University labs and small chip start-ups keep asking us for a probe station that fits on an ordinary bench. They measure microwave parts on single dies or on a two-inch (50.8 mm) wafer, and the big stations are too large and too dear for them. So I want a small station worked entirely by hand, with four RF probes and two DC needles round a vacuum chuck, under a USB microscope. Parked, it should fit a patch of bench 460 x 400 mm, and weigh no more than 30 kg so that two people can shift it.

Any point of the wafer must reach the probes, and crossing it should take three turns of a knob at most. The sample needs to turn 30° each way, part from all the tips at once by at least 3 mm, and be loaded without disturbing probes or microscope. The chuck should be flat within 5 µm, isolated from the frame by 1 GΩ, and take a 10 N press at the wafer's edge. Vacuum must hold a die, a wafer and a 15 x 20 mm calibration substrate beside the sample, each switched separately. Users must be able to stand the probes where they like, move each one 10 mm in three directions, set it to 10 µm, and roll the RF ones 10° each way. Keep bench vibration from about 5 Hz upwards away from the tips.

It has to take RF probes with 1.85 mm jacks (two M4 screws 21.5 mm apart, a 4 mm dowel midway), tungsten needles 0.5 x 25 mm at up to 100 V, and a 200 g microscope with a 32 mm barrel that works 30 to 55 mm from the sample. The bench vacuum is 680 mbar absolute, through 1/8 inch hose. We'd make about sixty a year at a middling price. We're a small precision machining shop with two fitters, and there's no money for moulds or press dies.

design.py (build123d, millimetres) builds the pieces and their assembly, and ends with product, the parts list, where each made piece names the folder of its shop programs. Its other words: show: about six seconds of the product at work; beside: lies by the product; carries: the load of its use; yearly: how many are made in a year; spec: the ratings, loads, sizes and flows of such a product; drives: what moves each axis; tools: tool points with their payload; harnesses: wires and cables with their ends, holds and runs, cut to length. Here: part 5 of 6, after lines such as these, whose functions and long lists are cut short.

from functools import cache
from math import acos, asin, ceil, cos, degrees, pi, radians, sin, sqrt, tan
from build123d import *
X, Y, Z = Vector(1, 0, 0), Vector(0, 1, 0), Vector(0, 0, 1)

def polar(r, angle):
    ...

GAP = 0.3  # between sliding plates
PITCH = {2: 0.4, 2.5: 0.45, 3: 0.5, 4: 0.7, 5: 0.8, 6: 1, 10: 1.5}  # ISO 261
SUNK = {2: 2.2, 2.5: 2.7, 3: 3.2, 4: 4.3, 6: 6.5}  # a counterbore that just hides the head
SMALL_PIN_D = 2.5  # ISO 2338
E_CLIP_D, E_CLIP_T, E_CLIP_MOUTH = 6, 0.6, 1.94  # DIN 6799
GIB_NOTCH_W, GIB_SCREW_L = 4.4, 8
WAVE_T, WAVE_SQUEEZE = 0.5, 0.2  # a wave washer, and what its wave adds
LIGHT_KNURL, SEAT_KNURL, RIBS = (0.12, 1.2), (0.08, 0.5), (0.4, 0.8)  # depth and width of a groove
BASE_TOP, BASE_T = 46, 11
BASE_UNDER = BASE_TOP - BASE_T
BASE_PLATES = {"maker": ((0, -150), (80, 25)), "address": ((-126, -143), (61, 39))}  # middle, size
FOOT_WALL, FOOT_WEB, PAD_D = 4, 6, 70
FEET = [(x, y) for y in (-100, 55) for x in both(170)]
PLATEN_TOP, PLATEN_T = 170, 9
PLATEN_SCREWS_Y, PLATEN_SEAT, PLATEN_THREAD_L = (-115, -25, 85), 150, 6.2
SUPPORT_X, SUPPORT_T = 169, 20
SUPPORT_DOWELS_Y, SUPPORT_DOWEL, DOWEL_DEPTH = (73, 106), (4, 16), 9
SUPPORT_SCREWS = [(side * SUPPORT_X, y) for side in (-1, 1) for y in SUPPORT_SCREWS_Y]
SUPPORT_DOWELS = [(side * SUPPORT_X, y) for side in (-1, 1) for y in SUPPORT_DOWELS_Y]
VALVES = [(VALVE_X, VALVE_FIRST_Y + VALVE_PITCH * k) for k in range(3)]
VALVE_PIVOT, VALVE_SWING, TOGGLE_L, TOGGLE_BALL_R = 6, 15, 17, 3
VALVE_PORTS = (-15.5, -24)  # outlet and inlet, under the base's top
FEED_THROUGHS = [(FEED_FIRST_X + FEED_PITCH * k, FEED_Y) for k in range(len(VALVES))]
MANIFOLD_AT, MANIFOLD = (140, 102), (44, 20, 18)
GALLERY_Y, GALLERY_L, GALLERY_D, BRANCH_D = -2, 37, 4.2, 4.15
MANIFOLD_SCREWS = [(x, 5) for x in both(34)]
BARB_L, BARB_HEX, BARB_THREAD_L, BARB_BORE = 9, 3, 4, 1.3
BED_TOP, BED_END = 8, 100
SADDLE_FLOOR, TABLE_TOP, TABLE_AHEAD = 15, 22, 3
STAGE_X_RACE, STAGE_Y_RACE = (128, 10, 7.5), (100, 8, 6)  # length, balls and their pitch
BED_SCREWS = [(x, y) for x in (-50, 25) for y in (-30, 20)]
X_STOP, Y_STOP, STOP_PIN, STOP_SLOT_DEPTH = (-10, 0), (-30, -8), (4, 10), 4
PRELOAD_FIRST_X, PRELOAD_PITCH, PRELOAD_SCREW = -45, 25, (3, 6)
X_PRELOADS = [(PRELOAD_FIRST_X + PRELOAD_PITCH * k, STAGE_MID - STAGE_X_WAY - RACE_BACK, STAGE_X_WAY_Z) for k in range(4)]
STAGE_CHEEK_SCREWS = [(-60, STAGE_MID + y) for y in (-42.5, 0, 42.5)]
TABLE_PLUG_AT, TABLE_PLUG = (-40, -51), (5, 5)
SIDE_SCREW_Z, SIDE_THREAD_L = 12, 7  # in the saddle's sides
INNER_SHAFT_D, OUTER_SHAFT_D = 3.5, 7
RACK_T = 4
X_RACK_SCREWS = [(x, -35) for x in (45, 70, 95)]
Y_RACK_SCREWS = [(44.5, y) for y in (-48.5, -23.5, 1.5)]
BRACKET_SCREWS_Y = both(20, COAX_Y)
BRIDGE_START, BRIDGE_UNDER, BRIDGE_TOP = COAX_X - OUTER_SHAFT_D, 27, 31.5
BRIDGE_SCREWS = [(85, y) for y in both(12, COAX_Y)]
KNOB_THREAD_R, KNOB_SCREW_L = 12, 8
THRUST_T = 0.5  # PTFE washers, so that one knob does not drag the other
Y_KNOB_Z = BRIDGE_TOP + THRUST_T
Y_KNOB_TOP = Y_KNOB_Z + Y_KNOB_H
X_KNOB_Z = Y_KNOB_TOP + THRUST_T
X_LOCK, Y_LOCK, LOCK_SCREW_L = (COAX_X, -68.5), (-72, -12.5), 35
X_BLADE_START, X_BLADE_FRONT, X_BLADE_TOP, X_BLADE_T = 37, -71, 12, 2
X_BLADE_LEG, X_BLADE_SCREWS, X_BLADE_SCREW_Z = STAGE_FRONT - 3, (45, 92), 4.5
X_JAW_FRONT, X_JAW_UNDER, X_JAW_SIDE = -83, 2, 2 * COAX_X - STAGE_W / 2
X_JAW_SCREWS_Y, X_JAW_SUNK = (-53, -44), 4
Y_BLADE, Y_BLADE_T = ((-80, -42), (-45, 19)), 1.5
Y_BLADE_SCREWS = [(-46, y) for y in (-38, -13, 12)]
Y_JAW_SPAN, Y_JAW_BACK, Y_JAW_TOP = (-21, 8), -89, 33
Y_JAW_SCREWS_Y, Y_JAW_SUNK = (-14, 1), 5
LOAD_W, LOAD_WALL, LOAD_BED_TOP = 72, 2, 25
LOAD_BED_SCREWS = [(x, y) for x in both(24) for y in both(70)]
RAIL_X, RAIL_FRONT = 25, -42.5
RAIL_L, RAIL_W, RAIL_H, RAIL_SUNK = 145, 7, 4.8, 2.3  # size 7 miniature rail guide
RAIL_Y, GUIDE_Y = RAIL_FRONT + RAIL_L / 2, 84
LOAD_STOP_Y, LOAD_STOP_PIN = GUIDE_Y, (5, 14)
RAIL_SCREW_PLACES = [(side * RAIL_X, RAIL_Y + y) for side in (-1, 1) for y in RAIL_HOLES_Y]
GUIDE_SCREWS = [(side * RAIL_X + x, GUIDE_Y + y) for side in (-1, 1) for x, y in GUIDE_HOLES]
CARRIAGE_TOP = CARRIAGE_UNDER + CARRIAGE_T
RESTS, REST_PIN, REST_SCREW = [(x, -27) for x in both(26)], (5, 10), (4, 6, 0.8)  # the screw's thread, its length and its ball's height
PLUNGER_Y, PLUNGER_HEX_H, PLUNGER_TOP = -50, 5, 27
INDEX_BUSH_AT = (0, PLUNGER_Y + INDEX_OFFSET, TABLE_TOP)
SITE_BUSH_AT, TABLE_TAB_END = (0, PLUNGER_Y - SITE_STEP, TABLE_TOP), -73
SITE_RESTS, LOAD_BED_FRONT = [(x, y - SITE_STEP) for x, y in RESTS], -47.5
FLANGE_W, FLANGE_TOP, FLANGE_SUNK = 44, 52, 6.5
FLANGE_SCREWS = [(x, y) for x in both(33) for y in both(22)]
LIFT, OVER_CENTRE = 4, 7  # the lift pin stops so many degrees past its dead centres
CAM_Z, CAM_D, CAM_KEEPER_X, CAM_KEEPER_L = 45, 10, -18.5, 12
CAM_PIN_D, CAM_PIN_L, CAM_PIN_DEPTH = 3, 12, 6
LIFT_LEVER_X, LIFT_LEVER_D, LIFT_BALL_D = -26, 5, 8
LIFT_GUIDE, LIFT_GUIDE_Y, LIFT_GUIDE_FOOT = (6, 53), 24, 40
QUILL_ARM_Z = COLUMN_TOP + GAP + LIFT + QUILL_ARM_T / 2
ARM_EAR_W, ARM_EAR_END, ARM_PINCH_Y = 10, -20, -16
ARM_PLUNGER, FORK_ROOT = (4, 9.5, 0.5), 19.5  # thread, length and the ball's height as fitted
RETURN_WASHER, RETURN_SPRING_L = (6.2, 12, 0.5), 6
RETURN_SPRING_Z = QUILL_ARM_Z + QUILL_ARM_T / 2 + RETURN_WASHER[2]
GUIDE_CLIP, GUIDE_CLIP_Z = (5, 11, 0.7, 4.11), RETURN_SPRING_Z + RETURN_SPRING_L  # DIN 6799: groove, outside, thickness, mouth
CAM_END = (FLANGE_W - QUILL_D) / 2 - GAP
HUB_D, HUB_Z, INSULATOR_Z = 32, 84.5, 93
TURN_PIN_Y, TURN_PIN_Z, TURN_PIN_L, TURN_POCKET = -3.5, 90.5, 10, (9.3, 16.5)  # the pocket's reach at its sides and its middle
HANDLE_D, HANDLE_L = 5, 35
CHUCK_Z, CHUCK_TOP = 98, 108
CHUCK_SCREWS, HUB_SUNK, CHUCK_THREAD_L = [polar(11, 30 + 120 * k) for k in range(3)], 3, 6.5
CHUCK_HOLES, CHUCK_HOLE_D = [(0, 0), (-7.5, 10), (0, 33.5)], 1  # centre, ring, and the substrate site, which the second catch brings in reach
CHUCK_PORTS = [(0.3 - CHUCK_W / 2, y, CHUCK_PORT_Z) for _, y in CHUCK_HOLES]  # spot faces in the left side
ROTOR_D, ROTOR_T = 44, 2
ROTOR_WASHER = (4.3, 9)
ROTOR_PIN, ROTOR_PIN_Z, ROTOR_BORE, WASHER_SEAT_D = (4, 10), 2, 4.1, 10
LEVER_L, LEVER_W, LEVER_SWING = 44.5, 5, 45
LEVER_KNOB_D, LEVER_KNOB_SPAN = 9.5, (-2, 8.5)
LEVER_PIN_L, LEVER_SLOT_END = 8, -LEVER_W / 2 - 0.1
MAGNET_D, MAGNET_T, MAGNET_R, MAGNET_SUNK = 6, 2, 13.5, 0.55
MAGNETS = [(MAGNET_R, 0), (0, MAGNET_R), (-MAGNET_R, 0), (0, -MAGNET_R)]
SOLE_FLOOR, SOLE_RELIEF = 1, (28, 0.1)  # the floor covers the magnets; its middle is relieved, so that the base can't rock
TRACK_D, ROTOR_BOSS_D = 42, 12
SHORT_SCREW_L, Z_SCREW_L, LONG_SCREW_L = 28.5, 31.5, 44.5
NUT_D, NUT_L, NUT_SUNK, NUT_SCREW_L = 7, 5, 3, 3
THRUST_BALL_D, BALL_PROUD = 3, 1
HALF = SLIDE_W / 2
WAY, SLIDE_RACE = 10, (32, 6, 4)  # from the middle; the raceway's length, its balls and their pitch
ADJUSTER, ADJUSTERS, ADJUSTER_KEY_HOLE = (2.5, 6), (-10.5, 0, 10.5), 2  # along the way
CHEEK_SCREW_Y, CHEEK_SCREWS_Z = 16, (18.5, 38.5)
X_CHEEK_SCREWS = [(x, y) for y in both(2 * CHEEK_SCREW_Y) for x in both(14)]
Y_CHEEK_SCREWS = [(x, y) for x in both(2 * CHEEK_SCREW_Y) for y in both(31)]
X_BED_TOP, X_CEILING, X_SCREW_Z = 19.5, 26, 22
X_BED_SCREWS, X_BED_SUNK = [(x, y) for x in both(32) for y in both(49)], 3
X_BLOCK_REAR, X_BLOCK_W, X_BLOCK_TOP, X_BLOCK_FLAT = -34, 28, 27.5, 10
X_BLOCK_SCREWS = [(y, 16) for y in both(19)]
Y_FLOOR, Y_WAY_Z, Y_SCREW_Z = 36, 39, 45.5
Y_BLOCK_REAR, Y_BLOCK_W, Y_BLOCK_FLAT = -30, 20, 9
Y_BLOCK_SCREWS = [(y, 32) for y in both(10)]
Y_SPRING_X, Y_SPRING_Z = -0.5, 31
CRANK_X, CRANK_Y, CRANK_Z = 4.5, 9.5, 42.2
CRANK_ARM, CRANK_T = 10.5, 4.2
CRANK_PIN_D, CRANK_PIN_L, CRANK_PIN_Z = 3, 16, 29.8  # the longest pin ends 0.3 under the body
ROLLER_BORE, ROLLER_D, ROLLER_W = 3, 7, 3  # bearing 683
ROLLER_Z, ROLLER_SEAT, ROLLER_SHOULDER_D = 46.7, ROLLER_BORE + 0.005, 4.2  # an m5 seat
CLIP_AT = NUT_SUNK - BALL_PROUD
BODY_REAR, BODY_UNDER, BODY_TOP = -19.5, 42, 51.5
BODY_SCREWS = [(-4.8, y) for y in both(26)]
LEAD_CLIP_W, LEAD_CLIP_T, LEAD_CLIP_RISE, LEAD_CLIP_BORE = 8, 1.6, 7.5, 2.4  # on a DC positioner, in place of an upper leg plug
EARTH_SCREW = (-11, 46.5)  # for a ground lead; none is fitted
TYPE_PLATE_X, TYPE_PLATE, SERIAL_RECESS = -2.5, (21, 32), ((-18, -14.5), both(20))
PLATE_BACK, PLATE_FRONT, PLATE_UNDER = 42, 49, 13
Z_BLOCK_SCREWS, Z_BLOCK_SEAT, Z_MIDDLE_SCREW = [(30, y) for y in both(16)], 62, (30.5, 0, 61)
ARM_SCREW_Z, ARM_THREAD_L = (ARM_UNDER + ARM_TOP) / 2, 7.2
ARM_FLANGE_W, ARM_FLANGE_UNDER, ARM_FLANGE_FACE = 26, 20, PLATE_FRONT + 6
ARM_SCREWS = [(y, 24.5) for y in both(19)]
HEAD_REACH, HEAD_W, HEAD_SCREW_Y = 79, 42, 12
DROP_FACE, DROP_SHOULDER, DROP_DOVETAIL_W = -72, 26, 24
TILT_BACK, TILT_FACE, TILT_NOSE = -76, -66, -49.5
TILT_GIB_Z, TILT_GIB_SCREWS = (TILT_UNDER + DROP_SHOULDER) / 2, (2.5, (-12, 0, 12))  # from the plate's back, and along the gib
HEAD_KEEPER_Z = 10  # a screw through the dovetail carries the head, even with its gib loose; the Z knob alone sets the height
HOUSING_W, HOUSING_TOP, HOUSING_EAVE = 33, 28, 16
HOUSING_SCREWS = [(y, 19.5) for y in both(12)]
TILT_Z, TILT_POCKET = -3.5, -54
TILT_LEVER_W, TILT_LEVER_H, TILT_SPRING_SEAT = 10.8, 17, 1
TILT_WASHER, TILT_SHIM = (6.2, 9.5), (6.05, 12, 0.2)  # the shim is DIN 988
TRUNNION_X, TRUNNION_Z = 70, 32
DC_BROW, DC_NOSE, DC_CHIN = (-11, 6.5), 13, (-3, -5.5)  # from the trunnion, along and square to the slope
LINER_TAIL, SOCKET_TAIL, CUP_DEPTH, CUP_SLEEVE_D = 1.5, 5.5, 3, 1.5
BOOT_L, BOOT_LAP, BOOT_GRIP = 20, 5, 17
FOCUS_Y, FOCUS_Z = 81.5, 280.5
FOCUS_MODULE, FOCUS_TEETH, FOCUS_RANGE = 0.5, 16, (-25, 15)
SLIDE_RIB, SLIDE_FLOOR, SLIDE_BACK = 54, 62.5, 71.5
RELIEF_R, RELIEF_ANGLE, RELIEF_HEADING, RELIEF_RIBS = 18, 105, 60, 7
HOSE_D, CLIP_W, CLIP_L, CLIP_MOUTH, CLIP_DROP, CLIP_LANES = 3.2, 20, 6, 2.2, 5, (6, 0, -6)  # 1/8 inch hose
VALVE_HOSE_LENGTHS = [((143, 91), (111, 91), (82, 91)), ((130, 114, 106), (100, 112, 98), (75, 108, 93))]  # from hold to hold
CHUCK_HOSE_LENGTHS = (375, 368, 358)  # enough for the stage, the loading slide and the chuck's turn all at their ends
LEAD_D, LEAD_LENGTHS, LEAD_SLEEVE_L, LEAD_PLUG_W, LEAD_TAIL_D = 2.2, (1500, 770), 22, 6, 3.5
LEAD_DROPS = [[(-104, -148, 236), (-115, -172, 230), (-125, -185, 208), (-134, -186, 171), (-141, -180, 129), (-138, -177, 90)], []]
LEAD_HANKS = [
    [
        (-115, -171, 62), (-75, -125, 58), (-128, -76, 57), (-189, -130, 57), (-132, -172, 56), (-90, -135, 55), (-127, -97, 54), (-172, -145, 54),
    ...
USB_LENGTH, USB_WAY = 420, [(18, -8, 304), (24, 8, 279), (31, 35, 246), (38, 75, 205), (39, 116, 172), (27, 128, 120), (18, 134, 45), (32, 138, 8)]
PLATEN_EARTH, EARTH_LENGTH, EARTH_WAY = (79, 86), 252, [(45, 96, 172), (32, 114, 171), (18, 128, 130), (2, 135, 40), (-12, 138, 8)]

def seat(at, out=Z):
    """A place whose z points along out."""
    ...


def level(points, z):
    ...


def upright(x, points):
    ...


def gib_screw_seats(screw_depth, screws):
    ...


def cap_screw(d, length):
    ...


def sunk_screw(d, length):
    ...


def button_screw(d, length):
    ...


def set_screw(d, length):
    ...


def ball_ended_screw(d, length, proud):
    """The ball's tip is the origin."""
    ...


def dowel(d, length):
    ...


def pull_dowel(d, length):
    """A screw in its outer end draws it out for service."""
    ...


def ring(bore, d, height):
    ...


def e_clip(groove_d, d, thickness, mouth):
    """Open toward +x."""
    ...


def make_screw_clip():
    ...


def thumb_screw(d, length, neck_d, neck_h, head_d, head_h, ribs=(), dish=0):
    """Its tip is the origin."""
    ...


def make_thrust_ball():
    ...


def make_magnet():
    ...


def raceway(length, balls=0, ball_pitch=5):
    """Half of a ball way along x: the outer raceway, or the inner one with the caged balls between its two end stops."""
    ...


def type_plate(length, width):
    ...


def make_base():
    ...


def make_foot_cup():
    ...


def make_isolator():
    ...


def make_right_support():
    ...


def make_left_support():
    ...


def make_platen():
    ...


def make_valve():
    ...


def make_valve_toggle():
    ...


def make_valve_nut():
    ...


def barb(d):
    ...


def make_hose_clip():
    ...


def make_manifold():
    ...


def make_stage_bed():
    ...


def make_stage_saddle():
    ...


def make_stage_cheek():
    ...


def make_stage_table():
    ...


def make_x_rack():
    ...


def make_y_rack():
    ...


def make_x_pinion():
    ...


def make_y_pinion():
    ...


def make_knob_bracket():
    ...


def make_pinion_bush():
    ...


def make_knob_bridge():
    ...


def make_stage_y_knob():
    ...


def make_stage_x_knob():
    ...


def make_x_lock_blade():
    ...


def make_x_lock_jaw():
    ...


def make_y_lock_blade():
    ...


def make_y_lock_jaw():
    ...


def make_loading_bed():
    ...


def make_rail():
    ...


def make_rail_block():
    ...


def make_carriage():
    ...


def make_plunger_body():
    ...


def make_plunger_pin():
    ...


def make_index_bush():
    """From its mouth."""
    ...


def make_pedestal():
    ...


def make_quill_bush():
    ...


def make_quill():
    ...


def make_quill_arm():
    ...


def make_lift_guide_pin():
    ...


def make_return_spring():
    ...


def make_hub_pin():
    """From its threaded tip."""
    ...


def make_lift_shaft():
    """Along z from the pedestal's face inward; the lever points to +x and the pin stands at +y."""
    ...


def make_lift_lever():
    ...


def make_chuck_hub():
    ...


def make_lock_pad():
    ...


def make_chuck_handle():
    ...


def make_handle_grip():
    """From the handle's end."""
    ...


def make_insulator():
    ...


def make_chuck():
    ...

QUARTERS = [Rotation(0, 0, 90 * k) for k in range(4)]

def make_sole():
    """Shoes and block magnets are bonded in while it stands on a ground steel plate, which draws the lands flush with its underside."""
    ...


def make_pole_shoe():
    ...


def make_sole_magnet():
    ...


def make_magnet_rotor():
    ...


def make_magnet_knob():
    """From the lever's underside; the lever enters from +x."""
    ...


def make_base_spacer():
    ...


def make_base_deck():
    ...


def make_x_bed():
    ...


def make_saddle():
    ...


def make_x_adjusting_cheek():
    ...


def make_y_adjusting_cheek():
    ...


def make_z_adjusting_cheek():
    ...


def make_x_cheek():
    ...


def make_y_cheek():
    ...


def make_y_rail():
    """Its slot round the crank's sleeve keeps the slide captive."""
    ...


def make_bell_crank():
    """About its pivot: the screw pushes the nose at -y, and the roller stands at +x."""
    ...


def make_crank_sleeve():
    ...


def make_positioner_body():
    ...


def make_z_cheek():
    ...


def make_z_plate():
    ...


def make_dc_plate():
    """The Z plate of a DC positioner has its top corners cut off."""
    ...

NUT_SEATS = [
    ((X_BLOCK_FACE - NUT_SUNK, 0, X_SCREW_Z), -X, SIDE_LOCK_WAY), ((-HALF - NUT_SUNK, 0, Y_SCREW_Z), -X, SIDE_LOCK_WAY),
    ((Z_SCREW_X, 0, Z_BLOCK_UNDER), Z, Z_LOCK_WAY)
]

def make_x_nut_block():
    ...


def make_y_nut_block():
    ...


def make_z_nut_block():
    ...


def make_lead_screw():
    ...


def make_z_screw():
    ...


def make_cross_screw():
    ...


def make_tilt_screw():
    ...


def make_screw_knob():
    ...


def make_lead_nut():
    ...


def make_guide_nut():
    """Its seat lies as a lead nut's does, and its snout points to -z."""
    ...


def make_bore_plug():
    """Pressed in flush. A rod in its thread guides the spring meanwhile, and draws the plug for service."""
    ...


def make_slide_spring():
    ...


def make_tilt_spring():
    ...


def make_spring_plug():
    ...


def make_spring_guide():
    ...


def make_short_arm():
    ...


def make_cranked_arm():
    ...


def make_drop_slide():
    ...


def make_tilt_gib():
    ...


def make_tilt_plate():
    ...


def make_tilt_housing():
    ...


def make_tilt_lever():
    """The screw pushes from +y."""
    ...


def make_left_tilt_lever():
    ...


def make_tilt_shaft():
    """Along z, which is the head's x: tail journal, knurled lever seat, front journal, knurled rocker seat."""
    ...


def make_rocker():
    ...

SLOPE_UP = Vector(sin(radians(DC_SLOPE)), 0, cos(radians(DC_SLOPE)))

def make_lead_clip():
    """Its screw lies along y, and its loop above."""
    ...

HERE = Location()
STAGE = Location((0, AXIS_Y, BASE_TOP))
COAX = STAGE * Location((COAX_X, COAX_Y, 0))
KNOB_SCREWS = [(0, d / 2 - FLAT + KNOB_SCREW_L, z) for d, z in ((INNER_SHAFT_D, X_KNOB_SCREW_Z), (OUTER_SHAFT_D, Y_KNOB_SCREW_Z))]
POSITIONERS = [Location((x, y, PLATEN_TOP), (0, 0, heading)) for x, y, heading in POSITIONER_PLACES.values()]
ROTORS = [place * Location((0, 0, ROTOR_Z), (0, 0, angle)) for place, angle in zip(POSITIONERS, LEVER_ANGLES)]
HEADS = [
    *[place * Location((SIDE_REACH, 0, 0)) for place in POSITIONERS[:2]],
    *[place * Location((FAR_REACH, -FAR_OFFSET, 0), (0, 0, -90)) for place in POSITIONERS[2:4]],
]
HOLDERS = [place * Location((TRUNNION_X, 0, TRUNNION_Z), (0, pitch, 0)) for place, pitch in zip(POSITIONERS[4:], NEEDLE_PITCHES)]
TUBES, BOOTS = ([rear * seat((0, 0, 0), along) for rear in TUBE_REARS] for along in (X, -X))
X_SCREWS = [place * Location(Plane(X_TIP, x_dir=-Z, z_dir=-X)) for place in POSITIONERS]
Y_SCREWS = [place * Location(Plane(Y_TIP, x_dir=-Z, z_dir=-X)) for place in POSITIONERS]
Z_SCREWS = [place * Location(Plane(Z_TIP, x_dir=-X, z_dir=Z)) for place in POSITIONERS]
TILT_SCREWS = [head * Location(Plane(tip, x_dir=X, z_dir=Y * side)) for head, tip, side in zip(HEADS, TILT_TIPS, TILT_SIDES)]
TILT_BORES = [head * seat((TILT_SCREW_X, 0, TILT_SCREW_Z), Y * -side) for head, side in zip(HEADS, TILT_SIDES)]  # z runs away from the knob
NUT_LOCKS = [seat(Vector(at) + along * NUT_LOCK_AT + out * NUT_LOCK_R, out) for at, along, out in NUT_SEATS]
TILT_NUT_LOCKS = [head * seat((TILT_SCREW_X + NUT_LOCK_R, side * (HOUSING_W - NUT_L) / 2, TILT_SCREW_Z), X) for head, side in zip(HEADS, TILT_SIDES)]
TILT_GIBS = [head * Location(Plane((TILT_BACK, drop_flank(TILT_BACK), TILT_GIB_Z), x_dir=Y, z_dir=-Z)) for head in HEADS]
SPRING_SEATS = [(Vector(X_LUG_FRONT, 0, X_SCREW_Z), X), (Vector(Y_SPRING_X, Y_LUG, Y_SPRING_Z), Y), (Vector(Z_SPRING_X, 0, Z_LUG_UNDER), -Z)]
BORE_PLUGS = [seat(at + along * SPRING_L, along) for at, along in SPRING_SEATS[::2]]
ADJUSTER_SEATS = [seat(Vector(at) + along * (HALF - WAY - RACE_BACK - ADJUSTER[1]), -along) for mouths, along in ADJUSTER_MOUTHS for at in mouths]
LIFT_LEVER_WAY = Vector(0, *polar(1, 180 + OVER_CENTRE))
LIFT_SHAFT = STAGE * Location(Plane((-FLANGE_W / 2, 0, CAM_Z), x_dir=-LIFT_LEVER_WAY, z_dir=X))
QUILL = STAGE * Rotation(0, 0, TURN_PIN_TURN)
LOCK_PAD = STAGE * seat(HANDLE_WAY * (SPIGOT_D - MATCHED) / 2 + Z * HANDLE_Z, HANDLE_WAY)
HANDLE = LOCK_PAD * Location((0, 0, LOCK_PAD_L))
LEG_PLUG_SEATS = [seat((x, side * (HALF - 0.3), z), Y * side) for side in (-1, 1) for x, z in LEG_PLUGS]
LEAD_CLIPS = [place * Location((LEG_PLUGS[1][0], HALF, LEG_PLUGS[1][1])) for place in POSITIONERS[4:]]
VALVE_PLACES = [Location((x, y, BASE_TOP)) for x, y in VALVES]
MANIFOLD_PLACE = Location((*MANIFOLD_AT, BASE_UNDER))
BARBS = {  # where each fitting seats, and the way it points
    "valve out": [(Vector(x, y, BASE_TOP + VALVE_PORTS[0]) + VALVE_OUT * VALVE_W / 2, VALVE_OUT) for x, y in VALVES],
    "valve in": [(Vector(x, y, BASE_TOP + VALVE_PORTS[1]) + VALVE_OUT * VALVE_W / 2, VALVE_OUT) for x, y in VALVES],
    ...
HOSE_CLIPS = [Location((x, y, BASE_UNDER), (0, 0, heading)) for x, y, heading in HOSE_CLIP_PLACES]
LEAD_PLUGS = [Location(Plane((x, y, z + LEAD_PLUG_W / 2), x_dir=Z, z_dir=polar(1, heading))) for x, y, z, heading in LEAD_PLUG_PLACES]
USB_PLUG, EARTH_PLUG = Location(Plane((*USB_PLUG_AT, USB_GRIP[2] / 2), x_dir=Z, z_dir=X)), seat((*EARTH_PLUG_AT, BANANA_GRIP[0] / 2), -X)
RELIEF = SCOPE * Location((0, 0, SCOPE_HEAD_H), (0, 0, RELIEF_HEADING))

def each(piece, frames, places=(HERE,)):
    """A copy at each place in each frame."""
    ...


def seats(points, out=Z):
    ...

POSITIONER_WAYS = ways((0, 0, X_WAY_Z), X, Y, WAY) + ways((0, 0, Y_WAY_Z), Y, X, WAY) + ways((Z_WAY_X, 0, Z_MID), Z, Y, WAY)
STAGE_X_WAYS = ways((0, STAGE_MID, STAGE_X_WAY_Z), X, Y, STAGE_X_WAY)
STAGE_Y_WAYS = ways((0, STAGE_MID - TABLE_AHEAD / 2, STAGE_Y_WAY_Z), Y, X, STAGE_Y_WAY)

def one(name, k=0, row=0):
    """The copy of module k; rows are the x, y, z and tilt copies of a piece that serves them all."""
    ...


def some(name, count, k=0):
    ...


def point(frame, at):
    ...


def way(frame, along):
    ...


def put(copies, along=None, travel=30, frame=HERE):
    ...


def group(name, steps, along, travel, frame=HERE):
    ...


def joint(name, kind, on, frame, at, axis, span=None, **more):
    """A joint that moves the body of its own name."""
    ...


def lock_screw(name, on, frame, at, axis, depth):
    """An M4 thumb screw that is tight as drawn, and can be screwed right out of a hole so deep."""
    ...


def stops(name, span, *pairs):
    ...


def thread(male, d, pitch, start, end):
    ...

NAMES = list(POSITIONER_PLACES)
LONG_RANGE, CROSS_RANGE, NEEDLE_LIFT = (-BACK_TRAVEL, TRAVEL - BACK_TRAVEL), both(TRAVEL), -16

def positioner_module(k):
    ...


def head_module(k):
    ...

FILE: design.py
def needle_module(k):
    name, place, holder = NAMES[4 + k], POSITIONERS[4 + k], HOLDERS[k]
    z, needle, marker = f"{name} z", f"{name} needle", ("Short flag-1", "Long flag-1")[k]
    a = lambda piece: one(piece, k)
    return {
        "bodies": {
            f"{name} y": [a("Lead clip"), a("Lead clip screw")],
            z: [a("Pinch screw")],
            needle: [
                marker, *map(a, ("Tube clamp", "Tube screw", "Shield tube", "Tube liner", "Needle socket", "Socket core", "Needle")),
                *map(a, ("Cup sleeve", "Braid ferrule", "Cable boot"))
            ],
            f"{needle} lock": [a("Needle lock screw")]
        },
        "joins": [
            [a("Tube clamp"), a("Shield tube"), "clamp"], [a("Tube liner"), a("Shield tube"), "crimp"], [a("Needle socket"), a("Tube liner"), "crimp"],
            [a("Socket core"), a("Needle socket"), "solder"], [a("Needle"), a("Needle socket"), "clamp"], [marker, a("Shield tube"), "glue"],
            # Sleeve, ferrule and boot wait on the lead until its conductor is soldered; sleeve and boot are shrunk on
            [a("Cup sleeve"), a("Needle socket"), "press"], [a("Braid ferrule"), a("Shield tube"), "solder"], [a("Cable boot"), a("Braid ferrule"), "press"],
        ],
        "joints": [
            # The swivel has no stop of its own and turns through some 170 degrees; its range here is the room among the other probes
            joint(needle, "hinge", z, holder, (0, 0, 0), Y, (NEEDLE_LIFT, 0), after={f"{needle} lock": 90}, holds_by=[a("Needle lock screw"), a("Tube clamp")]),
            lock_screw(f"{needle} lock", z, place, (TRUNNION_X, 0, TRUNNION_Z), Z, DC_BROW[1]),
        ],
        "order": [
            put(a("Tube clamp"), -Y, 20, holder), put(a("Pinch screw"), SLOPE_UP, 20, place), put(a("Needle lock screw"), Z, 20),
            *group(f"{name} tube", [
                put(a("Needle socket")), put(a("Socket core"), -X, 125, holder), put(a("Tube liner"), -X, 125, holder), put(a("Shield tube"), -X, 125, holder)
            ], X, 72, holder),
            put(marker, -X, 42, holder), put(a("Cup sleeve"), -X, 8, holder), put(a("Braid ferrule"), -X, 14, holder), put(a("Cable boot"), -X, 20, holder),
            put(a("Tube screw"), Z, 20, holder), put(a("Needle"), X, 30, holder), put(a("Lead clip"), Y, 10, place), put(a("Lead clip screw"), Y, 10, place),
        ],
    }


def probe_station(k):
    """A positioner with its head, built on the bench and set on the platen."""
    module = merged(positioner_module(k), head_module(k) if k < 4 else needle_module(k - 4))
    return {**module, "order": group(NAMES[k], module["order"], Z, 200)}


def lead_module(k):
    sleeve, plug = one("Lead sleeve", k), one("Lead plug", k)
    return {
        "bodies": {},
        "joins": [[sleeve, plug, "press"], [plug, ("Base-1", "Platen-1")[k], "rests"]],  # the sleeve is shrunk on
        "order": group(f"{NAMES[4 + k]} lead plug", [put(plug), put(sleeve, -Z, 30, LEAD_PLUGS[k])], Z, 10),
    }


def microscope_module():
    per_degree = pi * FOCUS_MODULE * FOCUS_TEETH / 360
    scope = [f"Microscope {part}-1" for part in ("body", "dial", "polariser", "hood", "relief")]
    return {
        "bodies": {
            "focus": ["Focus slide-1", "Focus rack-1", *some("Focus rack screw", 3), "Microscope adapter-1", "Ring screw-1", *scope],
            "focus knob": ["Focus pinion-1", *some("Focus knob", 2), *some("Focus set screw", 2)],
        },
        "joins": [[piece, "Focus body-1", "press"] for piece in ("Focus sleeve-1", "Threaded sleeve-1")],
        "joints": [
            joint("focus", "slide", "frame", HERE, (0, SLIDE_BACK, FOCUS_Z), Z, FOCUS_RANGE),
            joint(
                "focus knob", "hinge", "frame", HERE, (0, FOCUS_Y, FOCUS_Z), -X, [mm / per_degree for mm in FOCUS_RANGE],
                holds_by=["Focus wave washer-2", "Focus knob-2"]
            ),
        ],
        "stops": stops("focus", FOCUS_RANGE, ("Focus slide-1", "Focus stop screw-1")),
        "couples": [{"follows": "focus", "drive": "focus knob", "ratio": per_degree, "between": ["Focus rack-1", "Focus pinion-1"]}],
        "order": [
            *group("focus mount", [
                put("Focus body-1"), *group("focus slide", [put("Focus slide-1"), put("Focus rack-1", Y), put(some("Focus rack screw", 3), -Y)], Z, 90),
                put("Focus stop screw-1", X), put("Focus gib-1", -Z, 80), put(some("Focus gib screw", 3), -X),
                put("Threaded sleeve-1", -X), put("Friction collar-1", -X), put("Collar set screw-1", Y),
                put("Focus pinion-1", X, 90), put("Focus sleeve-1", X, 50),
                *[put(one(piece, k), X * side) for k, side in enumerate((1, -1)) for piece in ("Focus washer", "Focus wave washer", "Focus knob")],
                put(some("Focus set screw", 2), Y),
            ], Z, 100), put("Post lock screw-1", Y),
            put("Microscope adapter-1", Z), put(scope, Z, 100), put("Ring screw-1", X), put(["USB plug-1", "Earth plug-1"], Z),
        ],
    }


def merged(*modules):
    whole = {"bodies": {"frame": []}}
    for module in modules:
        for body, copies in module["bodies"].items():
            whole["bodies"].setdefault(body, []).extend(copies)
        for key in [key for key in module if key != "bodies"]:
            whole.setdefault(key, []).extend(module[key])
    return whole


def made(material, finish, *names, **more):
    return {name: {"folder": name.lower().replace(" ", "_"), "material": material, "finish": finish, **more} for name in names}


def bought(what, *names, **more):
    return {name: {"bought": what, **more} for name in names}


def nylon_set_screw(name, d, length, nylon, finish=None):
    what = f"set screw M{d} x {length} with nylon {nylon}"
    return bought(what, name, material="steel", finish=finish or BLACKENED, threads=[thread(True, d, PITCH[d], (0, 0, 0), (0, 0, -length))])


# ================================================================ Leads and hoses
# Vacuum, 680 mbar absolute, from the bench's pump: inlet barb, manifold, three toggle valves, feed-throughs, the chuck's three zones.
# 5 V, 0.3 A from the bench's computer: the USB cable feeds the microscope's camera and lamps.
# Signals from the bench's instruments: a coaxial lead to each needle; the RF probes' jacks are capped. The platen has an earth lead.
def end(on, by, frame, at=(0, 0, 0), out=Z):
    return {"on": on, "by": by, "at": point(frame, at), "out": way(frame, out)}


def hose_end(row, k):
    return end(one("Hose barb", 3 * list(BARBS).index(row) + k), "fitting", seat(*BARBS[row][k]), (0, 0, BARB_HEX))


def hose(start, finish):
    return {"kind": "black PU hose", "d": HOSE_D, "from": start, "to": finish}


def loops(extremes):
    """Points round a hank, from those where it reaches farthest in y and in x by turns."""
    points, bulge = [list(extremes[0])], (sin(pi / 4), 1 - cos(pi / 4))
    for k, (a, b) in enumerate(zip(extremes, extremes[1:])):
        points += [[round(p + (q - p) * share, 1) for p, q, share in zip(a, b, (bulge[k % 2], bulge[1 - k % 2], 0.5))], list(b)]
    return points


def probe_lead(k):
    boot = BOOTS[k]
    return {
        "name": f"{NAMES[4 + k]} lead",
        "ends": {
            "holder": end(one("Needle socket", k), "solder", boot, (0, 0, SOCKET_TAIL)),  # the conductor in its cup; the braid ends in the ferrule
            "plug": end(one("Lead plug", k), "mould", LEAD_PLUGS[k], out=-Z)
        },
        "holds": {"boot": {"by": one("Cable boot", k), "at": point(boot, (0, 0, BOOT_GRIP)), "along": way(boot, Z)}},
        "runs": [["holder", BOOT_GRIP - SOCKET_TAIL - 1, "boot", LEAD_LENGTHS[k], *map(list, LEAD_DROPS[k]), *loops(LEAD_HANKS[k]), "plug"]],
        "cables": [{"kind": "white coax", "d": LEAD_D, "from": "holder", "to": "plug"}],
    }


def chuck_hose(k):
    x, y = FEED_THROUGHS[k]
    return {
        "name": f"Chuck hose {k + 1}", "after": "Hub pin-1",
        "ends": {"chuck": end(one("Chuck barb", k), "fitting", STAGE * seat(CHUCK_PORTS[k], -X), (0, 0, BARB_HEX)), "base": hose_end("over", k)},
        "runs": [["chuck", CHUCK_HOSE_LENGTHS[k], [x - 75 - 5 * k, y - 120 + 10 * k, 143], [x - 75 - 4 * k, y - 35, 138], [x - 10, y, 112], "base"]],
        "cables": [hose("chuck", "base")],
    }


def valve_hose(line, k):
    """Under the base: from a valve to the manifold through the first clip, or to a feed-through through the other two."""
    name, port, far, numbers = (("Supply", "valve in", "manifold", (0,)), ("Zone", "valve out", "under", (1, 2)))[line]
    first, *others = VALVE_HOSE_LENGTHS[line][k]
    past_the_valves = [[x - 29 + 4 * k, y + 12, BASE_TOP + VALVE_PORTS[1 - line]] for x, y in VALVES[k + 1 :]]
    clips = {
        f"clip {n + 1}": {"by": one("Hose clip", n), "at": point(HOSE_CLIPS[n], (0, CLIP_LANES[k], -CLIP_DROP)), "along": way(HOSE_CLIPS[n], X)}
        for n in numbers
    }
    return {
        "name": f"{name} hose {k + 1}", "after": "Manifold screw-1",
        "ends": {"valve": hose_end(port, k), far: hose_end(far, k)},
        "holds": clips,
        "runs": [["valve", first, *past_the_valves, *[word for leg in zip(clips, others) for word in leg], far]],
        "cables": [hose("valve", far)],
    }


def vacuum_passages():
    """From mouth to mouth: through the chuck, the base and the manifold."""
    mouth = lambda at, out, frame=HERE: point(frame, Vector(at) + out * (BARB_L - 1))
    return [
        *[(point(STAGE, (*hole, CHUCK_TOP - 1)), mouth(port, -X, STAGE)) for hole, port in zip(CHUCK_HOLES, CHUCK_PORTS)],
        *[(mouth(*over), mouth(*under)) for over, under in zip(BARBS["over"], BARBS["under"])],
        *[(mouth(*outlet), mouth(*BARBS["inlet"][0])) for outlet in BARBS["manifold"]],
    ]


def harnesses():
    relief_end = RELIEF * Location((RELIEF_R, 0, 0), (0, RELIEF_ANGLE, 0)) * Location((-RELIEF_R, 0, 0))
    return [
        *[valve_hose(line, k) for line in range(2) for k in range(3)], *map(chuck_hose, range(3)), *map(probe_lead, range(2)),
        {"name": "Microscope cable",
         "ends": {"scope": end("Microscope relief-1", "lead", relief_end), "computer": end("USB plug-1", "mould", USB_PLUG, out=-Z)},
         "runs": [["scope", USB_LENGTH, *map(list, USB_WAY), "computer"]],
         "cables": [{"kind": "black USB cable", "d": 3.5, "from": "scope", "to": "computer", "amps": 0.3}]},
        {"name": "Earth lead",
         "ends": {
             "platen": end("Platen earth screw-1", "ring M4", HERE, (*PLATEN_EARTH, PLATEN_TOP), Vector(*polar(1, 168))),
             "bench": end("Earth plug-1", "mould", EARTH_PLUG, out=-Z)
         },
         "runs": [["platen", EARTH_LENGTH, *map(list, EARTH_WAY), "bench"]],
         "wires": [["GND", "platen.1", "bench.1", "1.5 mm2 black"]]},
    ]


if __name__ == "__main__":
    assembly = Compound(children=[
        HERE * make_base(),  # Base-1

        *each(make_foot_cup(), seats(level(FEET, 0))),  # Foot cup
        *each(make_isolator(), seats(level(FEET, 0))),  # Isolator
        *each(cap_screw(5, 12), seats(level(FEET, BASE_UNDER - FOOT_WEB), -Z)),  # Foot screw
        Location((*BASE_PLATES["maker"][0], BASE_TOP)) * type_plate(*BASE_PLATES["maker"][1]),  # Front plate-1
        Location((*BASE_PLATES["address"][0], BASE_TOP)) * type_plate(*BASE_PLATES["address"][1]),  # Address plate-1
        Location((-SUPPORT_X, 0, 0)) * make_left_support(),  # Left support-1
        Location((SUPPORT_X, 0, 0)) * make_right_support(),  # Right support-1
        *each(cap_screw(6, 16), seats(level(SUPPORT_SCREWS, BASE_UNDER + SUNK[6]), -Z)),  # Support screw
        *each(dowel(*SUPPORT_DOWEL), seats(level(SUPPORT_DOWELS, BASE_TOP - DOWEL_DEPTH))),  # Support dowel
        HERE * make_platen(),  # Platen-1
        *each(cap_screw(5, 16), seats([(side * SUPPORT_X, y, PLATEN_SEAT) for y in PLATEN_SCREWS_Y for side in (-1, 1)], -Z)),  # Platen screw
        Location((*PLATEN_EARTH, PLATEN_TOP + 0.8)) * button_screw(4, 8),  # Platen earth screw-1

        *each(make_valve(), VALVE_PLACES),  # Valve
        *each(make_valve_toggle(), VALVE_PLACES, [Location((0, 0, VALVE_PIVOT), (VALVE_SWING, 0, 0))]),  # Valve toggle
        *each(make_valve_nut(), VALVE_PLACES),  # Valve nut
        MANIFOLD_PLACE * make_manifold(),  # Manifold-1
        MANIFOLD_PLACE * seat((MANIFOLD[0] / 2, GALLERY_Y, -MANIFOLD[2] / 2), X) * set_screw(5, 5),  # Manifold plug-1
        *each(cap_screw(4, 20), [MANIFOLD_PLACE], seats(level(MANIFOLD_SCREWS, SUNK[4] - MANIFOLD[2]), -Z)),  # Manifold screw
        *each(barb(5), [seat(*fitting) for row in BARBS.values() for fitting in row]),  # Hose barb
        *each(make_hose_clip(), HOSE_CLIPS),  # Hose clip

        STAGE * make_stage_bed(),  # Stage bed-1
        *each(cap_screw(4, 10), [STAGE], seats(level(BED_SCREWS, BED_TOP - SUNK[4]))),  # Stage bed screw
        STAGE * make_stage_saddle(),  # Stage saddle-1
        STAGE * make_stage_cheek(),  # Stage cheek-1
        *each(cap_screw(3, 10), [STAGE], seats(level(STAGE_CHEEK_SCREWS, TABLE_TOP - GAP - SUNK[3]))),  # Stage cheek screw
        STAGE * make_stage_table(),  # Stage table-1
        *each(raceway(*STAGE_X_RACE), [STAGE], STAGE_X_WAYS),  # Stage X inner raceway
        *each(raceway(STAGE_X_RACE[0]), [STAGE], STAGE_X_WAYS),  # Stage X outer raceway
        *each(raceway(*STAGE_Y_RACE), [STAGE], STAGE_Y_WAYS),  # Stage Y inner raceway
        *each(raceway(STAGE_Y_RACE[0]), [STAGE], STAGE_Y_WAYS),  # Stage Y outer raceway
        *each(set_screw(*PRELOAD_SCREW), [STAGE * tip for tip in seats(X_PRELOADS, -Y)], [Location((0, 0, PRELOAD_SCREW[1]))]),  # Preload screw
        *each(
            pull_dowel(*STOP_PIN), [STAGE], seats([(*at, top - STOP_SLOT_DEPTH + 0.5) for at, top in ((X_STOP, BED_TOP), (Y_STOP, SADDLE_FLOOR))])
        ),  # Stage stop pin
        STAGE * make_x_rack(),  # X rack-1
        *each(sunk_screw(3, 8), [STAGE], seats(level(X_RACK_SCREWS, BED_TOP))),  # X rack screw
        STAGE * make_y_rack(),  # Y rack-1
        *each(sunk_screw(3, 10), [STAGE], seats(level(Y_RACK_SCREWS, TABLE_TOP + RACK_T))),  # Y rack screw
        COAX * make_x_pinion(),  # X pinion-1
        COAX * make_y_pinion(),  # Y pinion-1
        STAGE * make_knob_bracket(),  # Knob bracket-1
        *each(cap_screw(3, 12), [STAGE], seats([(X_JAW_SIDE - X_JAW_SUNK, y, SIDE_SCREW_Z) for y in BRACKET_SCREWS_Y], X)),  # Knob bracket screw
        COAX * Location((0, 0, BED_TOP + GAP)) * make_pinion_bush(),  # Pinion bush-1
        STAGE * make_knob_bridge(),  # Knob bridge-1
        *each(sunk_screw(3, 10), [STAGE], seats(level(BRIDGE_SCREWS, BRIDGE_TOP))),  # Bridge screw
        COAX * Location((0, 0, Y_KNOB_TOP)) * ring(INNER_SHAFT_D + 0.2, 8, THRUST_T),  # X knob washer-1
        COAX * Location((0, 0, BRIDGE_TOP)) * ring(OUTER_SHAFT_D + 0.2, 12, THRUST_T),  # Y knob washer-1
        COAX * Location((0, 0, X_KNOB_Z)) * make_stage_x_knob(),  # Stage X knob-1
        COAX * Location((0, 0, Y_KNOB_Z)) * make_stage_y_knob(),  # Stage Y knob-1
        *each(set_screw(3, KNOB_SCREW_L), [COAX], seats(KNOB_SCREWS, Y)),  # Knob set screw
        STAGE * make_x_lock_blade(),  # X lock blade-1
        *each(cap_screw(3, 8), [STAGE], seats([(x, X_BLADE_LEG, X_BLADE_SCREW_Z) for x in X_BLADE_SCREWS], -Y)),  # X blade screw
        STAGE * make_x_lock_jaw(),  # X lock jaw-1
        *each(cap_screw(3, 12), [STAGE], seats([(X_JAW_SIDE - X_JAW_SUNK, y, SIDE_SCREW_Z) for y in X_JAW_SCREWS_Y], X)),  # X jaw screw
        STAGE * make_y_lock_blade(),  # Y lock blade-1
        *each(button_screw(3, 6), [STAGE], seats(level(Y_BLADE_SCREWS, TABLE_TOP + Y_BLADE_T))),  # Y blade screw
        STAGE * make_y_lock_jaw(),  # Y lock jaw-1
        *each(cap_screw(3, 25), [STAGE], seats([(Y_JAW_BACK + Y_JAW_SUNK, y, SIDE_SCREW_Z) for y in Y_JAW_SCREWS_Y], -X)),  # Y jaw screw
        *each(
            thumb_screw(4, LOCK_SCREW_L, 12, 7, 18, 12, (28, *RIBS), 2.5), [STAGE], seats([(*X_LOCK, X_BLADE_TOP), (*Y_LOCK, TABLE_TOP + Y_BLADE_T)])
        ),  # Stage lock screw

        STAGE * Location((*TABLE_PLUG_AT, TABLE_TOP - 0.3)) * set_screw(*TABLE_PLUG),  # Table plug-1
        *each(make_index_bush(), [STAGE], seats([INDEX_BUSH_AT, SITE_BUSH_AT])),  # Index bush
        STAGE * make_loading_bed(),  # Loading bed-1
        *each(dowel(*REST_PIN), [STAGE], seats(level(RESTS + SITE_RESTS, TABLE_TOP))),  # Rest pin
        *each(ball_ended_screw(*REST_SCREW), [STAGE], seats(level(RESTS, TABLE_TOP + REST_PIN[1]))),  # Rest screw
        *each(sunk_screw(3, 8), [STAGE], seats(level(LOAD_BED_SCREWS, LOAD_BED_TOP))),  # Loading bed screw
        *each(make_rail(), [STAGE], [Location((side * RAIL_X, RAIL_Y, LOAD_BED_TOP)) for side in (-1, 1)]),  # Rail
        *each(cap_screw(2, 5), [STAGE], seats(level(RAIL_SCREW_PLACES, LOAD_BED_TOP + RAIL_H - RAIL_SUNK))),  # Rail screw
        *each(make_rail_block(), [STAGE], [Location((side * RAIL_X, GUIDE_Y, LOAD_BED_TOP)) for side in (-1, 1)]),  # Rail block
        STAGE * make_carriage(),  # Carriage-1
        *each(cap_screw(2, 5), [STAGE], seats(level(GUIDE_SCREWS, CARRIAGE_TOP - SUNK[2]))),  # Rail block screw
        STAGE * Location((0, LOAD_STOP_Y, TABLE_TOP + 1)) * dowel(*LOAD_STOP_PIN),  # Loading stop pin-1
        STAGE * Location((0, PLUNGER_Y, CARRIAGE_TOP)) * make_plunger_body(),  # Plunger body-1
        STAGE * Location((0, PLUNGER_Y, CARRIAGE_TOP)) * make_plunger_pin(),  # Plunger pin-1
        STAGE * make_pedestal(),  # Pedestal-1
        *each(cap_screw(4, 12), [STAGE], seats(level(FLANGE_SCREWS, FLANGE_TOP - FLANGE_SUNK))),  # Pedestal screw
        STAGE * make_quill_bush(),  # Quill bush-1
        QUILL * make_quill(),  # Quill-1
        STAGE * make_quill_arm(),  # Quill arm-1
        STAGE * seat((ARM_EAR_W / 2, ARM_PINCH_Y, QUILL_ARM_Z), X) * cap_screw(3, 10),  # Quill arm screw-1
        STAGE * Location((0, LIFT_GUIDE_Y, LIFT_GUIDE_FOOT)) * make_lift_guide_pin(),  # Lift guide pin-1
        STAGE * Location((0, LIFT_GUIDE_Y, RETURN_SPRING_Z - RETURN_WASHER[2])) * ring(*RETURN_WASHER),  # Return washer-1
        STAGE * Location((0, LIFT_GUIDE_Y, RETURN_SPRING_Z)) * make_return_spring(),  # Return spring-1
        STAGE * Location((0, LIFT_GUIDE_Y, GUIDE_CLIP_Z)) * e_clip(*GUIDE_CLIP),  # Guide clip-1
        STAGE * seat((LIFT_GUIDE[0] / 2, LIFT_GUIDE_Y, QUILL_ARM_Z), X) * ball_ended_screw(*ARM_PLUNGER),  # Arm plunger-1
        LIFT_SHAFT * make_lift_shaft(),  # Lift shaft-1
        LIFT_SHAFT * Location((0, LIFT / 2, CAM_END - CAM_PIN_DEPTH)) * dowel(CAM_PIN_D, CAM_PIN_L),  # Lift pin-1
        STAGE * Location((CAM_KEEPER_X, CAM_D / 2, CARRIAGE_TOP + 0.3)) * dowel(SMALL_PIN_D, CAM_KEEPER_L),  # Lift shaft keeper-1
        STAGE * seat((LIFT_LEVER_X, 0, CAM_Z), LIFT_LEVER_WAY) * make_lift_lever(),  # Lift lever-1
        STAGE * make_chuck_hub(),  # Chuck hub-1
        QUILL * seat((0, TURN_PIN_Y, TURN_PIN_Z), Y) * make_hub_pin(),  # Hub pin-1
        LOCK_PAD * make_lock_pad(),  # Lock pad-1
        HANDLE * make_chuck_handle(),  # Chuck handle-1
        HANDLE * Location((0, 0, HANDLE_L)) * make_handle_grip(),  # Handle grip-1
        STAGE * make_insulator(),  # Insulator-1
        STAGE * make_chuck(),  # Chuck-1
        *each(cap_screw(3, 16), [STAGE], seats(level(CHUCK_SCREWS, HUB_Z + HUB_SUNK), -Z)),  # Chuck screw
        *each(barb(3), [STAGE], seats(CHUCK_PORTS, -X)),  # Chuck barb

        *each(make_sole(), POSITIONERS),  # Sole
        *each(make_pole_shoe(), POSITIONERS, QUARTERS),  # Pole shoe
        *each(make_sole_magnet(), POSITIONERS, [quarter * Location((MAGNET_R, 0, SOLE_FLOOR)) for quarter in QUARTERS]),  # Sole magnet
        *each(make_magnet_rotor(), ROTORS),  # Magnet rotor
        *each(make_magnet(), ROTORS, seats(level(MAGNETS, MAGNET_SUNK - MAGNET_T))),  # Rotor magnet
        *each(make_magnet_knob(), ROTORS, [Location((-LEVER_L, 0, 0))]),  # Magnet knob
        *each(dowel(SMALL_PIN_D, LEVER_PIN_L), ROTORS, [Location((-LEVER_L, 0, LEVER_KNOB_SPAN[0]))]),  # Magnet knob pin
        *each(ring(*ROTOR_WASHER, WAVE_T + WAVE_SQUEEZE), ROTORS, [Location((0, 0, ROTOR_T - WAVE_SQUEEZE))]),  # Rotor washer
        *each(ring(ROTOR_PIN[0] + 0.2, ROTOR_BOSS_D, THRUST_T), ROTORS, [Location((0, 0, -THRUST_T))]),  # Rotor thrust washer
        *each(dowel(*ROTOR_PIN), POSITIONERS, [Location((0, 0, ROTOR_PIN_Z))]),  # Rotor pin
        *each(make_base_spacer(), POSITIONERS),  # Base spacer
        *each(make_base_deck(), POSITIONERS),  # Base deck
        *each(make_x_bed(), POSITIONERS),  # X bed
        *each(cap_screw(3, 16), POSITIONERS, seats(level(X_BED_SCREWS, X_BED_TOP - X_BED_SUNK))),  # X bed screw
        *each(make_saddle(), POSITIONERS),  # Saddle
        *each(make_x_cheek(), POSITIONERS),  # X cheek
        *each(make_x_adjusting_cheek(), POSITIONERS),  # X adjusting cheek
        *each(cap_screw(2.5, 12), POSITIONERS, seats(level(X_CHEEK_SCREWS, Y_FLOOR - SUNK[2.5]))),  # X cheek screw
        *each(make_y_cheek(), POSITIONERS),  # Y cheek
        *each(make_y_adjusting_cheek(), POSITIONERS),  # Y adjusting cheek
        *each(cap_screw(2.5, 8), POSITIONERS, seats(level(Y_CHEEK_SCREWS, BODY_UNDER - GAP - SUNK[2.5]))),  # Y cheek screw
        *each(raceway(*SLIDE_RACE), POSITIONERS, POSITIONER_WAYS),  # Inner raceway
        *each(raceway(SLIDE_RACE[0]), POSITIONERS, POSITIONER_WAYS),  # Outer raceway
        *each(make_y_rail(), POSITIONERS),  # Y rail
        *each(dowel(CRANK_PIN_D, CRANK_PIN_L), POSITIONERS, [Location((CRANK_X, CRANK_Y, CRANK_PIN_Z))]),  # Crank pin
        *each(make_crank_sleeve(), POSITIONERS, [Location((CRANK_X, CRANK_Y, Y_FLOOR))]),  # Crank sleeve
        *each(make_bell_crank(), POSITIONERS, [Location((CRANK_X, CRANK_Y, CRANK_Z))]),  # Bell crank
        *each(ring(ROLLER_BORE, ROLLER_D, ROLLER_W), POSITIONERS, [Location((CRANK_X + CRANK_ARM, CRANK_Y, ROLLER_Z))]),  # Crank roller
        *each(make_positioner_body(), POSITIONERS),  # Positioner body
        *each(sunk_screw(3, 14), POSITIONERS, seats(level(BODY_SCREWS, BODY_TOP))),  # Body screw
        *each(type_plate(*TYPE_PLATE), POSITIONERS, [Location((TYPE_PLATE_X, 0, BODY_TOP))]),  # Type plate
        *each(set_screw(4, 4), POSITIONERS, LEG_PLUG_SEATS[:3]),  # Leg plug
        *each(set_screw(4, 4), POSITIONERS[:4], LEG_PLUG_SEATS[3:]),  # Leg plug
        *each(make_lead_clip(), LEAD_CLIPS),  # Lead clip
        *each(button_screw(4, 6), LEAD_CLIPS, [seat((0, LEAD_CLIP_T, 0), Y)]),  # Lead clip screw
        *each(button_screw(2.5, 5), POSITIONERS, [seat((EARTH_SCREW[0], -HALF, EARTH_SCREW[1]), -Y)]),  # Earth screw
        *each(make_z_cheek(), POSITIONERS),  # Z cheek
        *each(make_z_adjusting_cheek(), POSITIONERS),  # Z adjusting cheek
        *each(set_screw(*ADJUSTER), POSITIONERS, ADJUSTER_SEATS),  # Adjusting screw
        *each(make_z_plate(), POSITIONERS[:4]),  # Z plate
        *each(make_dc_plate(), POSITIONERS[4:]),  # DC plate
        *each(
            cap_screw(3, 10), POSITIONERS, seats([(PLATE_FRONT - SUNK[3], side * CHEEK_SCREW_Y, z) for side in (-1, 1) for z in CHEEK_SCREWS_Z], X)
        ),  # Cheek screw
        *each(make_x_nut_block(), POSITIONERS),  # X nut block
        *each(cap_screw(2.5, 16), POSITIONERS, seats(upright(X_BLOCK_REAR + SUNK[2.5], X_BLOCK_SCREWS), -X)),  # X block screw
        *each(make_y_nut_block(), POSITIONERS),  # Y nut block
        *each(cap_screw(2.5, 12), POSITIONERS, seats(upright(Y_BLOCK_REAR + SUNK[2.5], Y_BLOCK_SCREWS), -X)),  # Y block screw
        *each(make_z_nut_block(), POSITIONERS),  # Z nut block
        *each(cap_screw(2.5, 16), POSITIONERS, seats(level(Z_BLOCK_SCREWS, Z_BLOCK_SEAT))),  # Z block screw
        *each(cap_screw(3, 16), POSITIONERS, [seat(Z_MIDDLE_SCREW)]),  # Z block middle screw
        *[nut for at, along, _ in NUT_SEATS[::2] for nut in each(make_lead_nut(), POSITIONERS, [seat(at, along)])],  # Lead nut
        *each(make_lead_nut(), TILT_BORES, [Location((0, 0, -HOUSING_W / 2))]),  # Lead nut
        *each(make_guide_nut(), POSITIONERS, [seat(*NUT_SEATS[1][:2])]),  # Guide nut
        *[screw for lock in NUT_LOCKS for screw in each(set_screw(3, NUT_SCREW_L), POSITIONERS, [lock])],  # Nut set screw
        *each(set_screw(3, NUT_SCREW_L), TILT_NUT_LOCKS),  # Nut set screw
        *each(make_lead_screw(), X_SCREWS),  # Lead screw
        *each(make_tilt_screw(), TILT_SCREWS),  # Tilt screw
        *each(make_cross_screw(), Y_SCREWS),  # Cross screw
        *each(make_z_screw(), Z_SCREWS),  # Z screw
        *each(make_screw_clip(), X_SCREWS + Y_SCREWS + Z_SCREWS + TILT_SCREWS, [Location((0, 0, CLIP_AT - E_CLIP_T))]),  # Screw clip
        *each(make_screw_knob(), X_SCREWS, [Location((0, 0, SHORT_SCREW_L))]),  # Screw knob
        *each(make_screw_knob(), Y_SCREWS, [Location((0, 0, LONG_SCREW_L))]),  # Screw knob
        *each(make_screw_knob(), Z_SCREWS, [Location((0, 0, Z_SCREW_L))]),  # Screw knob
        *each(make_screw_knob(), TILT_SCREWS, [Location((0, 0, SHORT_SCREW_L))]),  # Screw knob
        *each(make_thrust_ball(), X_SCREWS + Z_SCREWS + TILT_SCREWS, [Location((0, 0, -THRUST_BALL_D / 2))]),  # Thrust ball
        *[spring for place in SPRING_SEATS for spring in each(make_slide_spring(), POSITIONERS, [seat(*place)])],  # Slide spring
        *each(make_bore_plug(), POSITIONERS, BORE_PLUGS),  # Bore plug
        *each(make_spring_plug(), POSITIONERS, [seat((Y_SPRING_X, HALF, Y_SPRING_Z), Y)]),  # Spring plug
        *each(make_spring_plug(), TILT_BORES, [Location((0, 0, HOUSING_W / 2))]),  # Spring plug
        *each(make_spring_guide(), POSITIONERS, [seat((Y_SPRING_X, HALF, Y_SPRING_Z), Y)]),  # Spring guide

        *each(make_short_arm(), POSITIONERS[:2]),  # Short arm
        *each(make_cranked_arm(), POSITIONERS[2:4]),  # Cranked arm
        *each(cap_screw(3, 12), POSITIONERS, seats(upright(ARM_FLANGE_FACE, ARM_SCREWS), X)),  # Arm screw
        *each(make_drop_slide(), HEADS),  # Drop slide
        *each(cap_screw(3, 10), HEADS, seats([(DROP_FACE - SUNK[3], side * HEAD_SCREW_Y, ARM_SCREW_Z) for side in (-1, 1)], X)),  # Drop slide screw
        *each(make_tilt_plate(), HEADS),  # Tilt plate
        *each(cap_screw(2.5, 6), HEADS, [seat((TILT_BACK + SUNK[2.5], 0, HEAD_KEEPER_Z), -X)]),  # Head keeper screw
        *each(make_tilt_gib(), TILT_GIBS),  # Tilt gib
        *each(set_screw(3, GIB_SCREW_L), TILT_GIBS, gib_screw_seats(*TILT_GIB_SCREWS)),  # Gib screw
        *each(make_tilt_housing(), HEADS),  # Tilt housing
        *each(cap_screw(3, 8), HEADS, seats(upright(DROP_FACE + SUNK[3], HOUSING_SCREWS), -X)),  # Housing screw
        *each(make_tilt_lever(), HEADS[:2]),  # Tilt lever
        *each(make_left_tilt_lever(), HEADS[2:]),  # Left tilt lever

        *each(make_tilt_spring(), TILT_BORES, [Location((0, 0, -TILT_SPRING_SEAT))]),  # Tilt spring
        *each(make_tilt_shaft(), HEADS, [seat((0, 0, TILT_Z), X)]),  # Tilt shaft
        *each(ring(*TILT_WASHER, WAVE_T + WAVE_SQUEEZE), HEADS, [seat((TILT_POCKET, 0, TILT_Z), -X)]),  # Tilt wave washer
        *each(ring(*TILT_SHIM), HEADS, [seat((TILT_NOSE, 0, TILT_Z), X)]),  # Tilt shim
        *each(make_rocker(), HEADS),  # Rocker
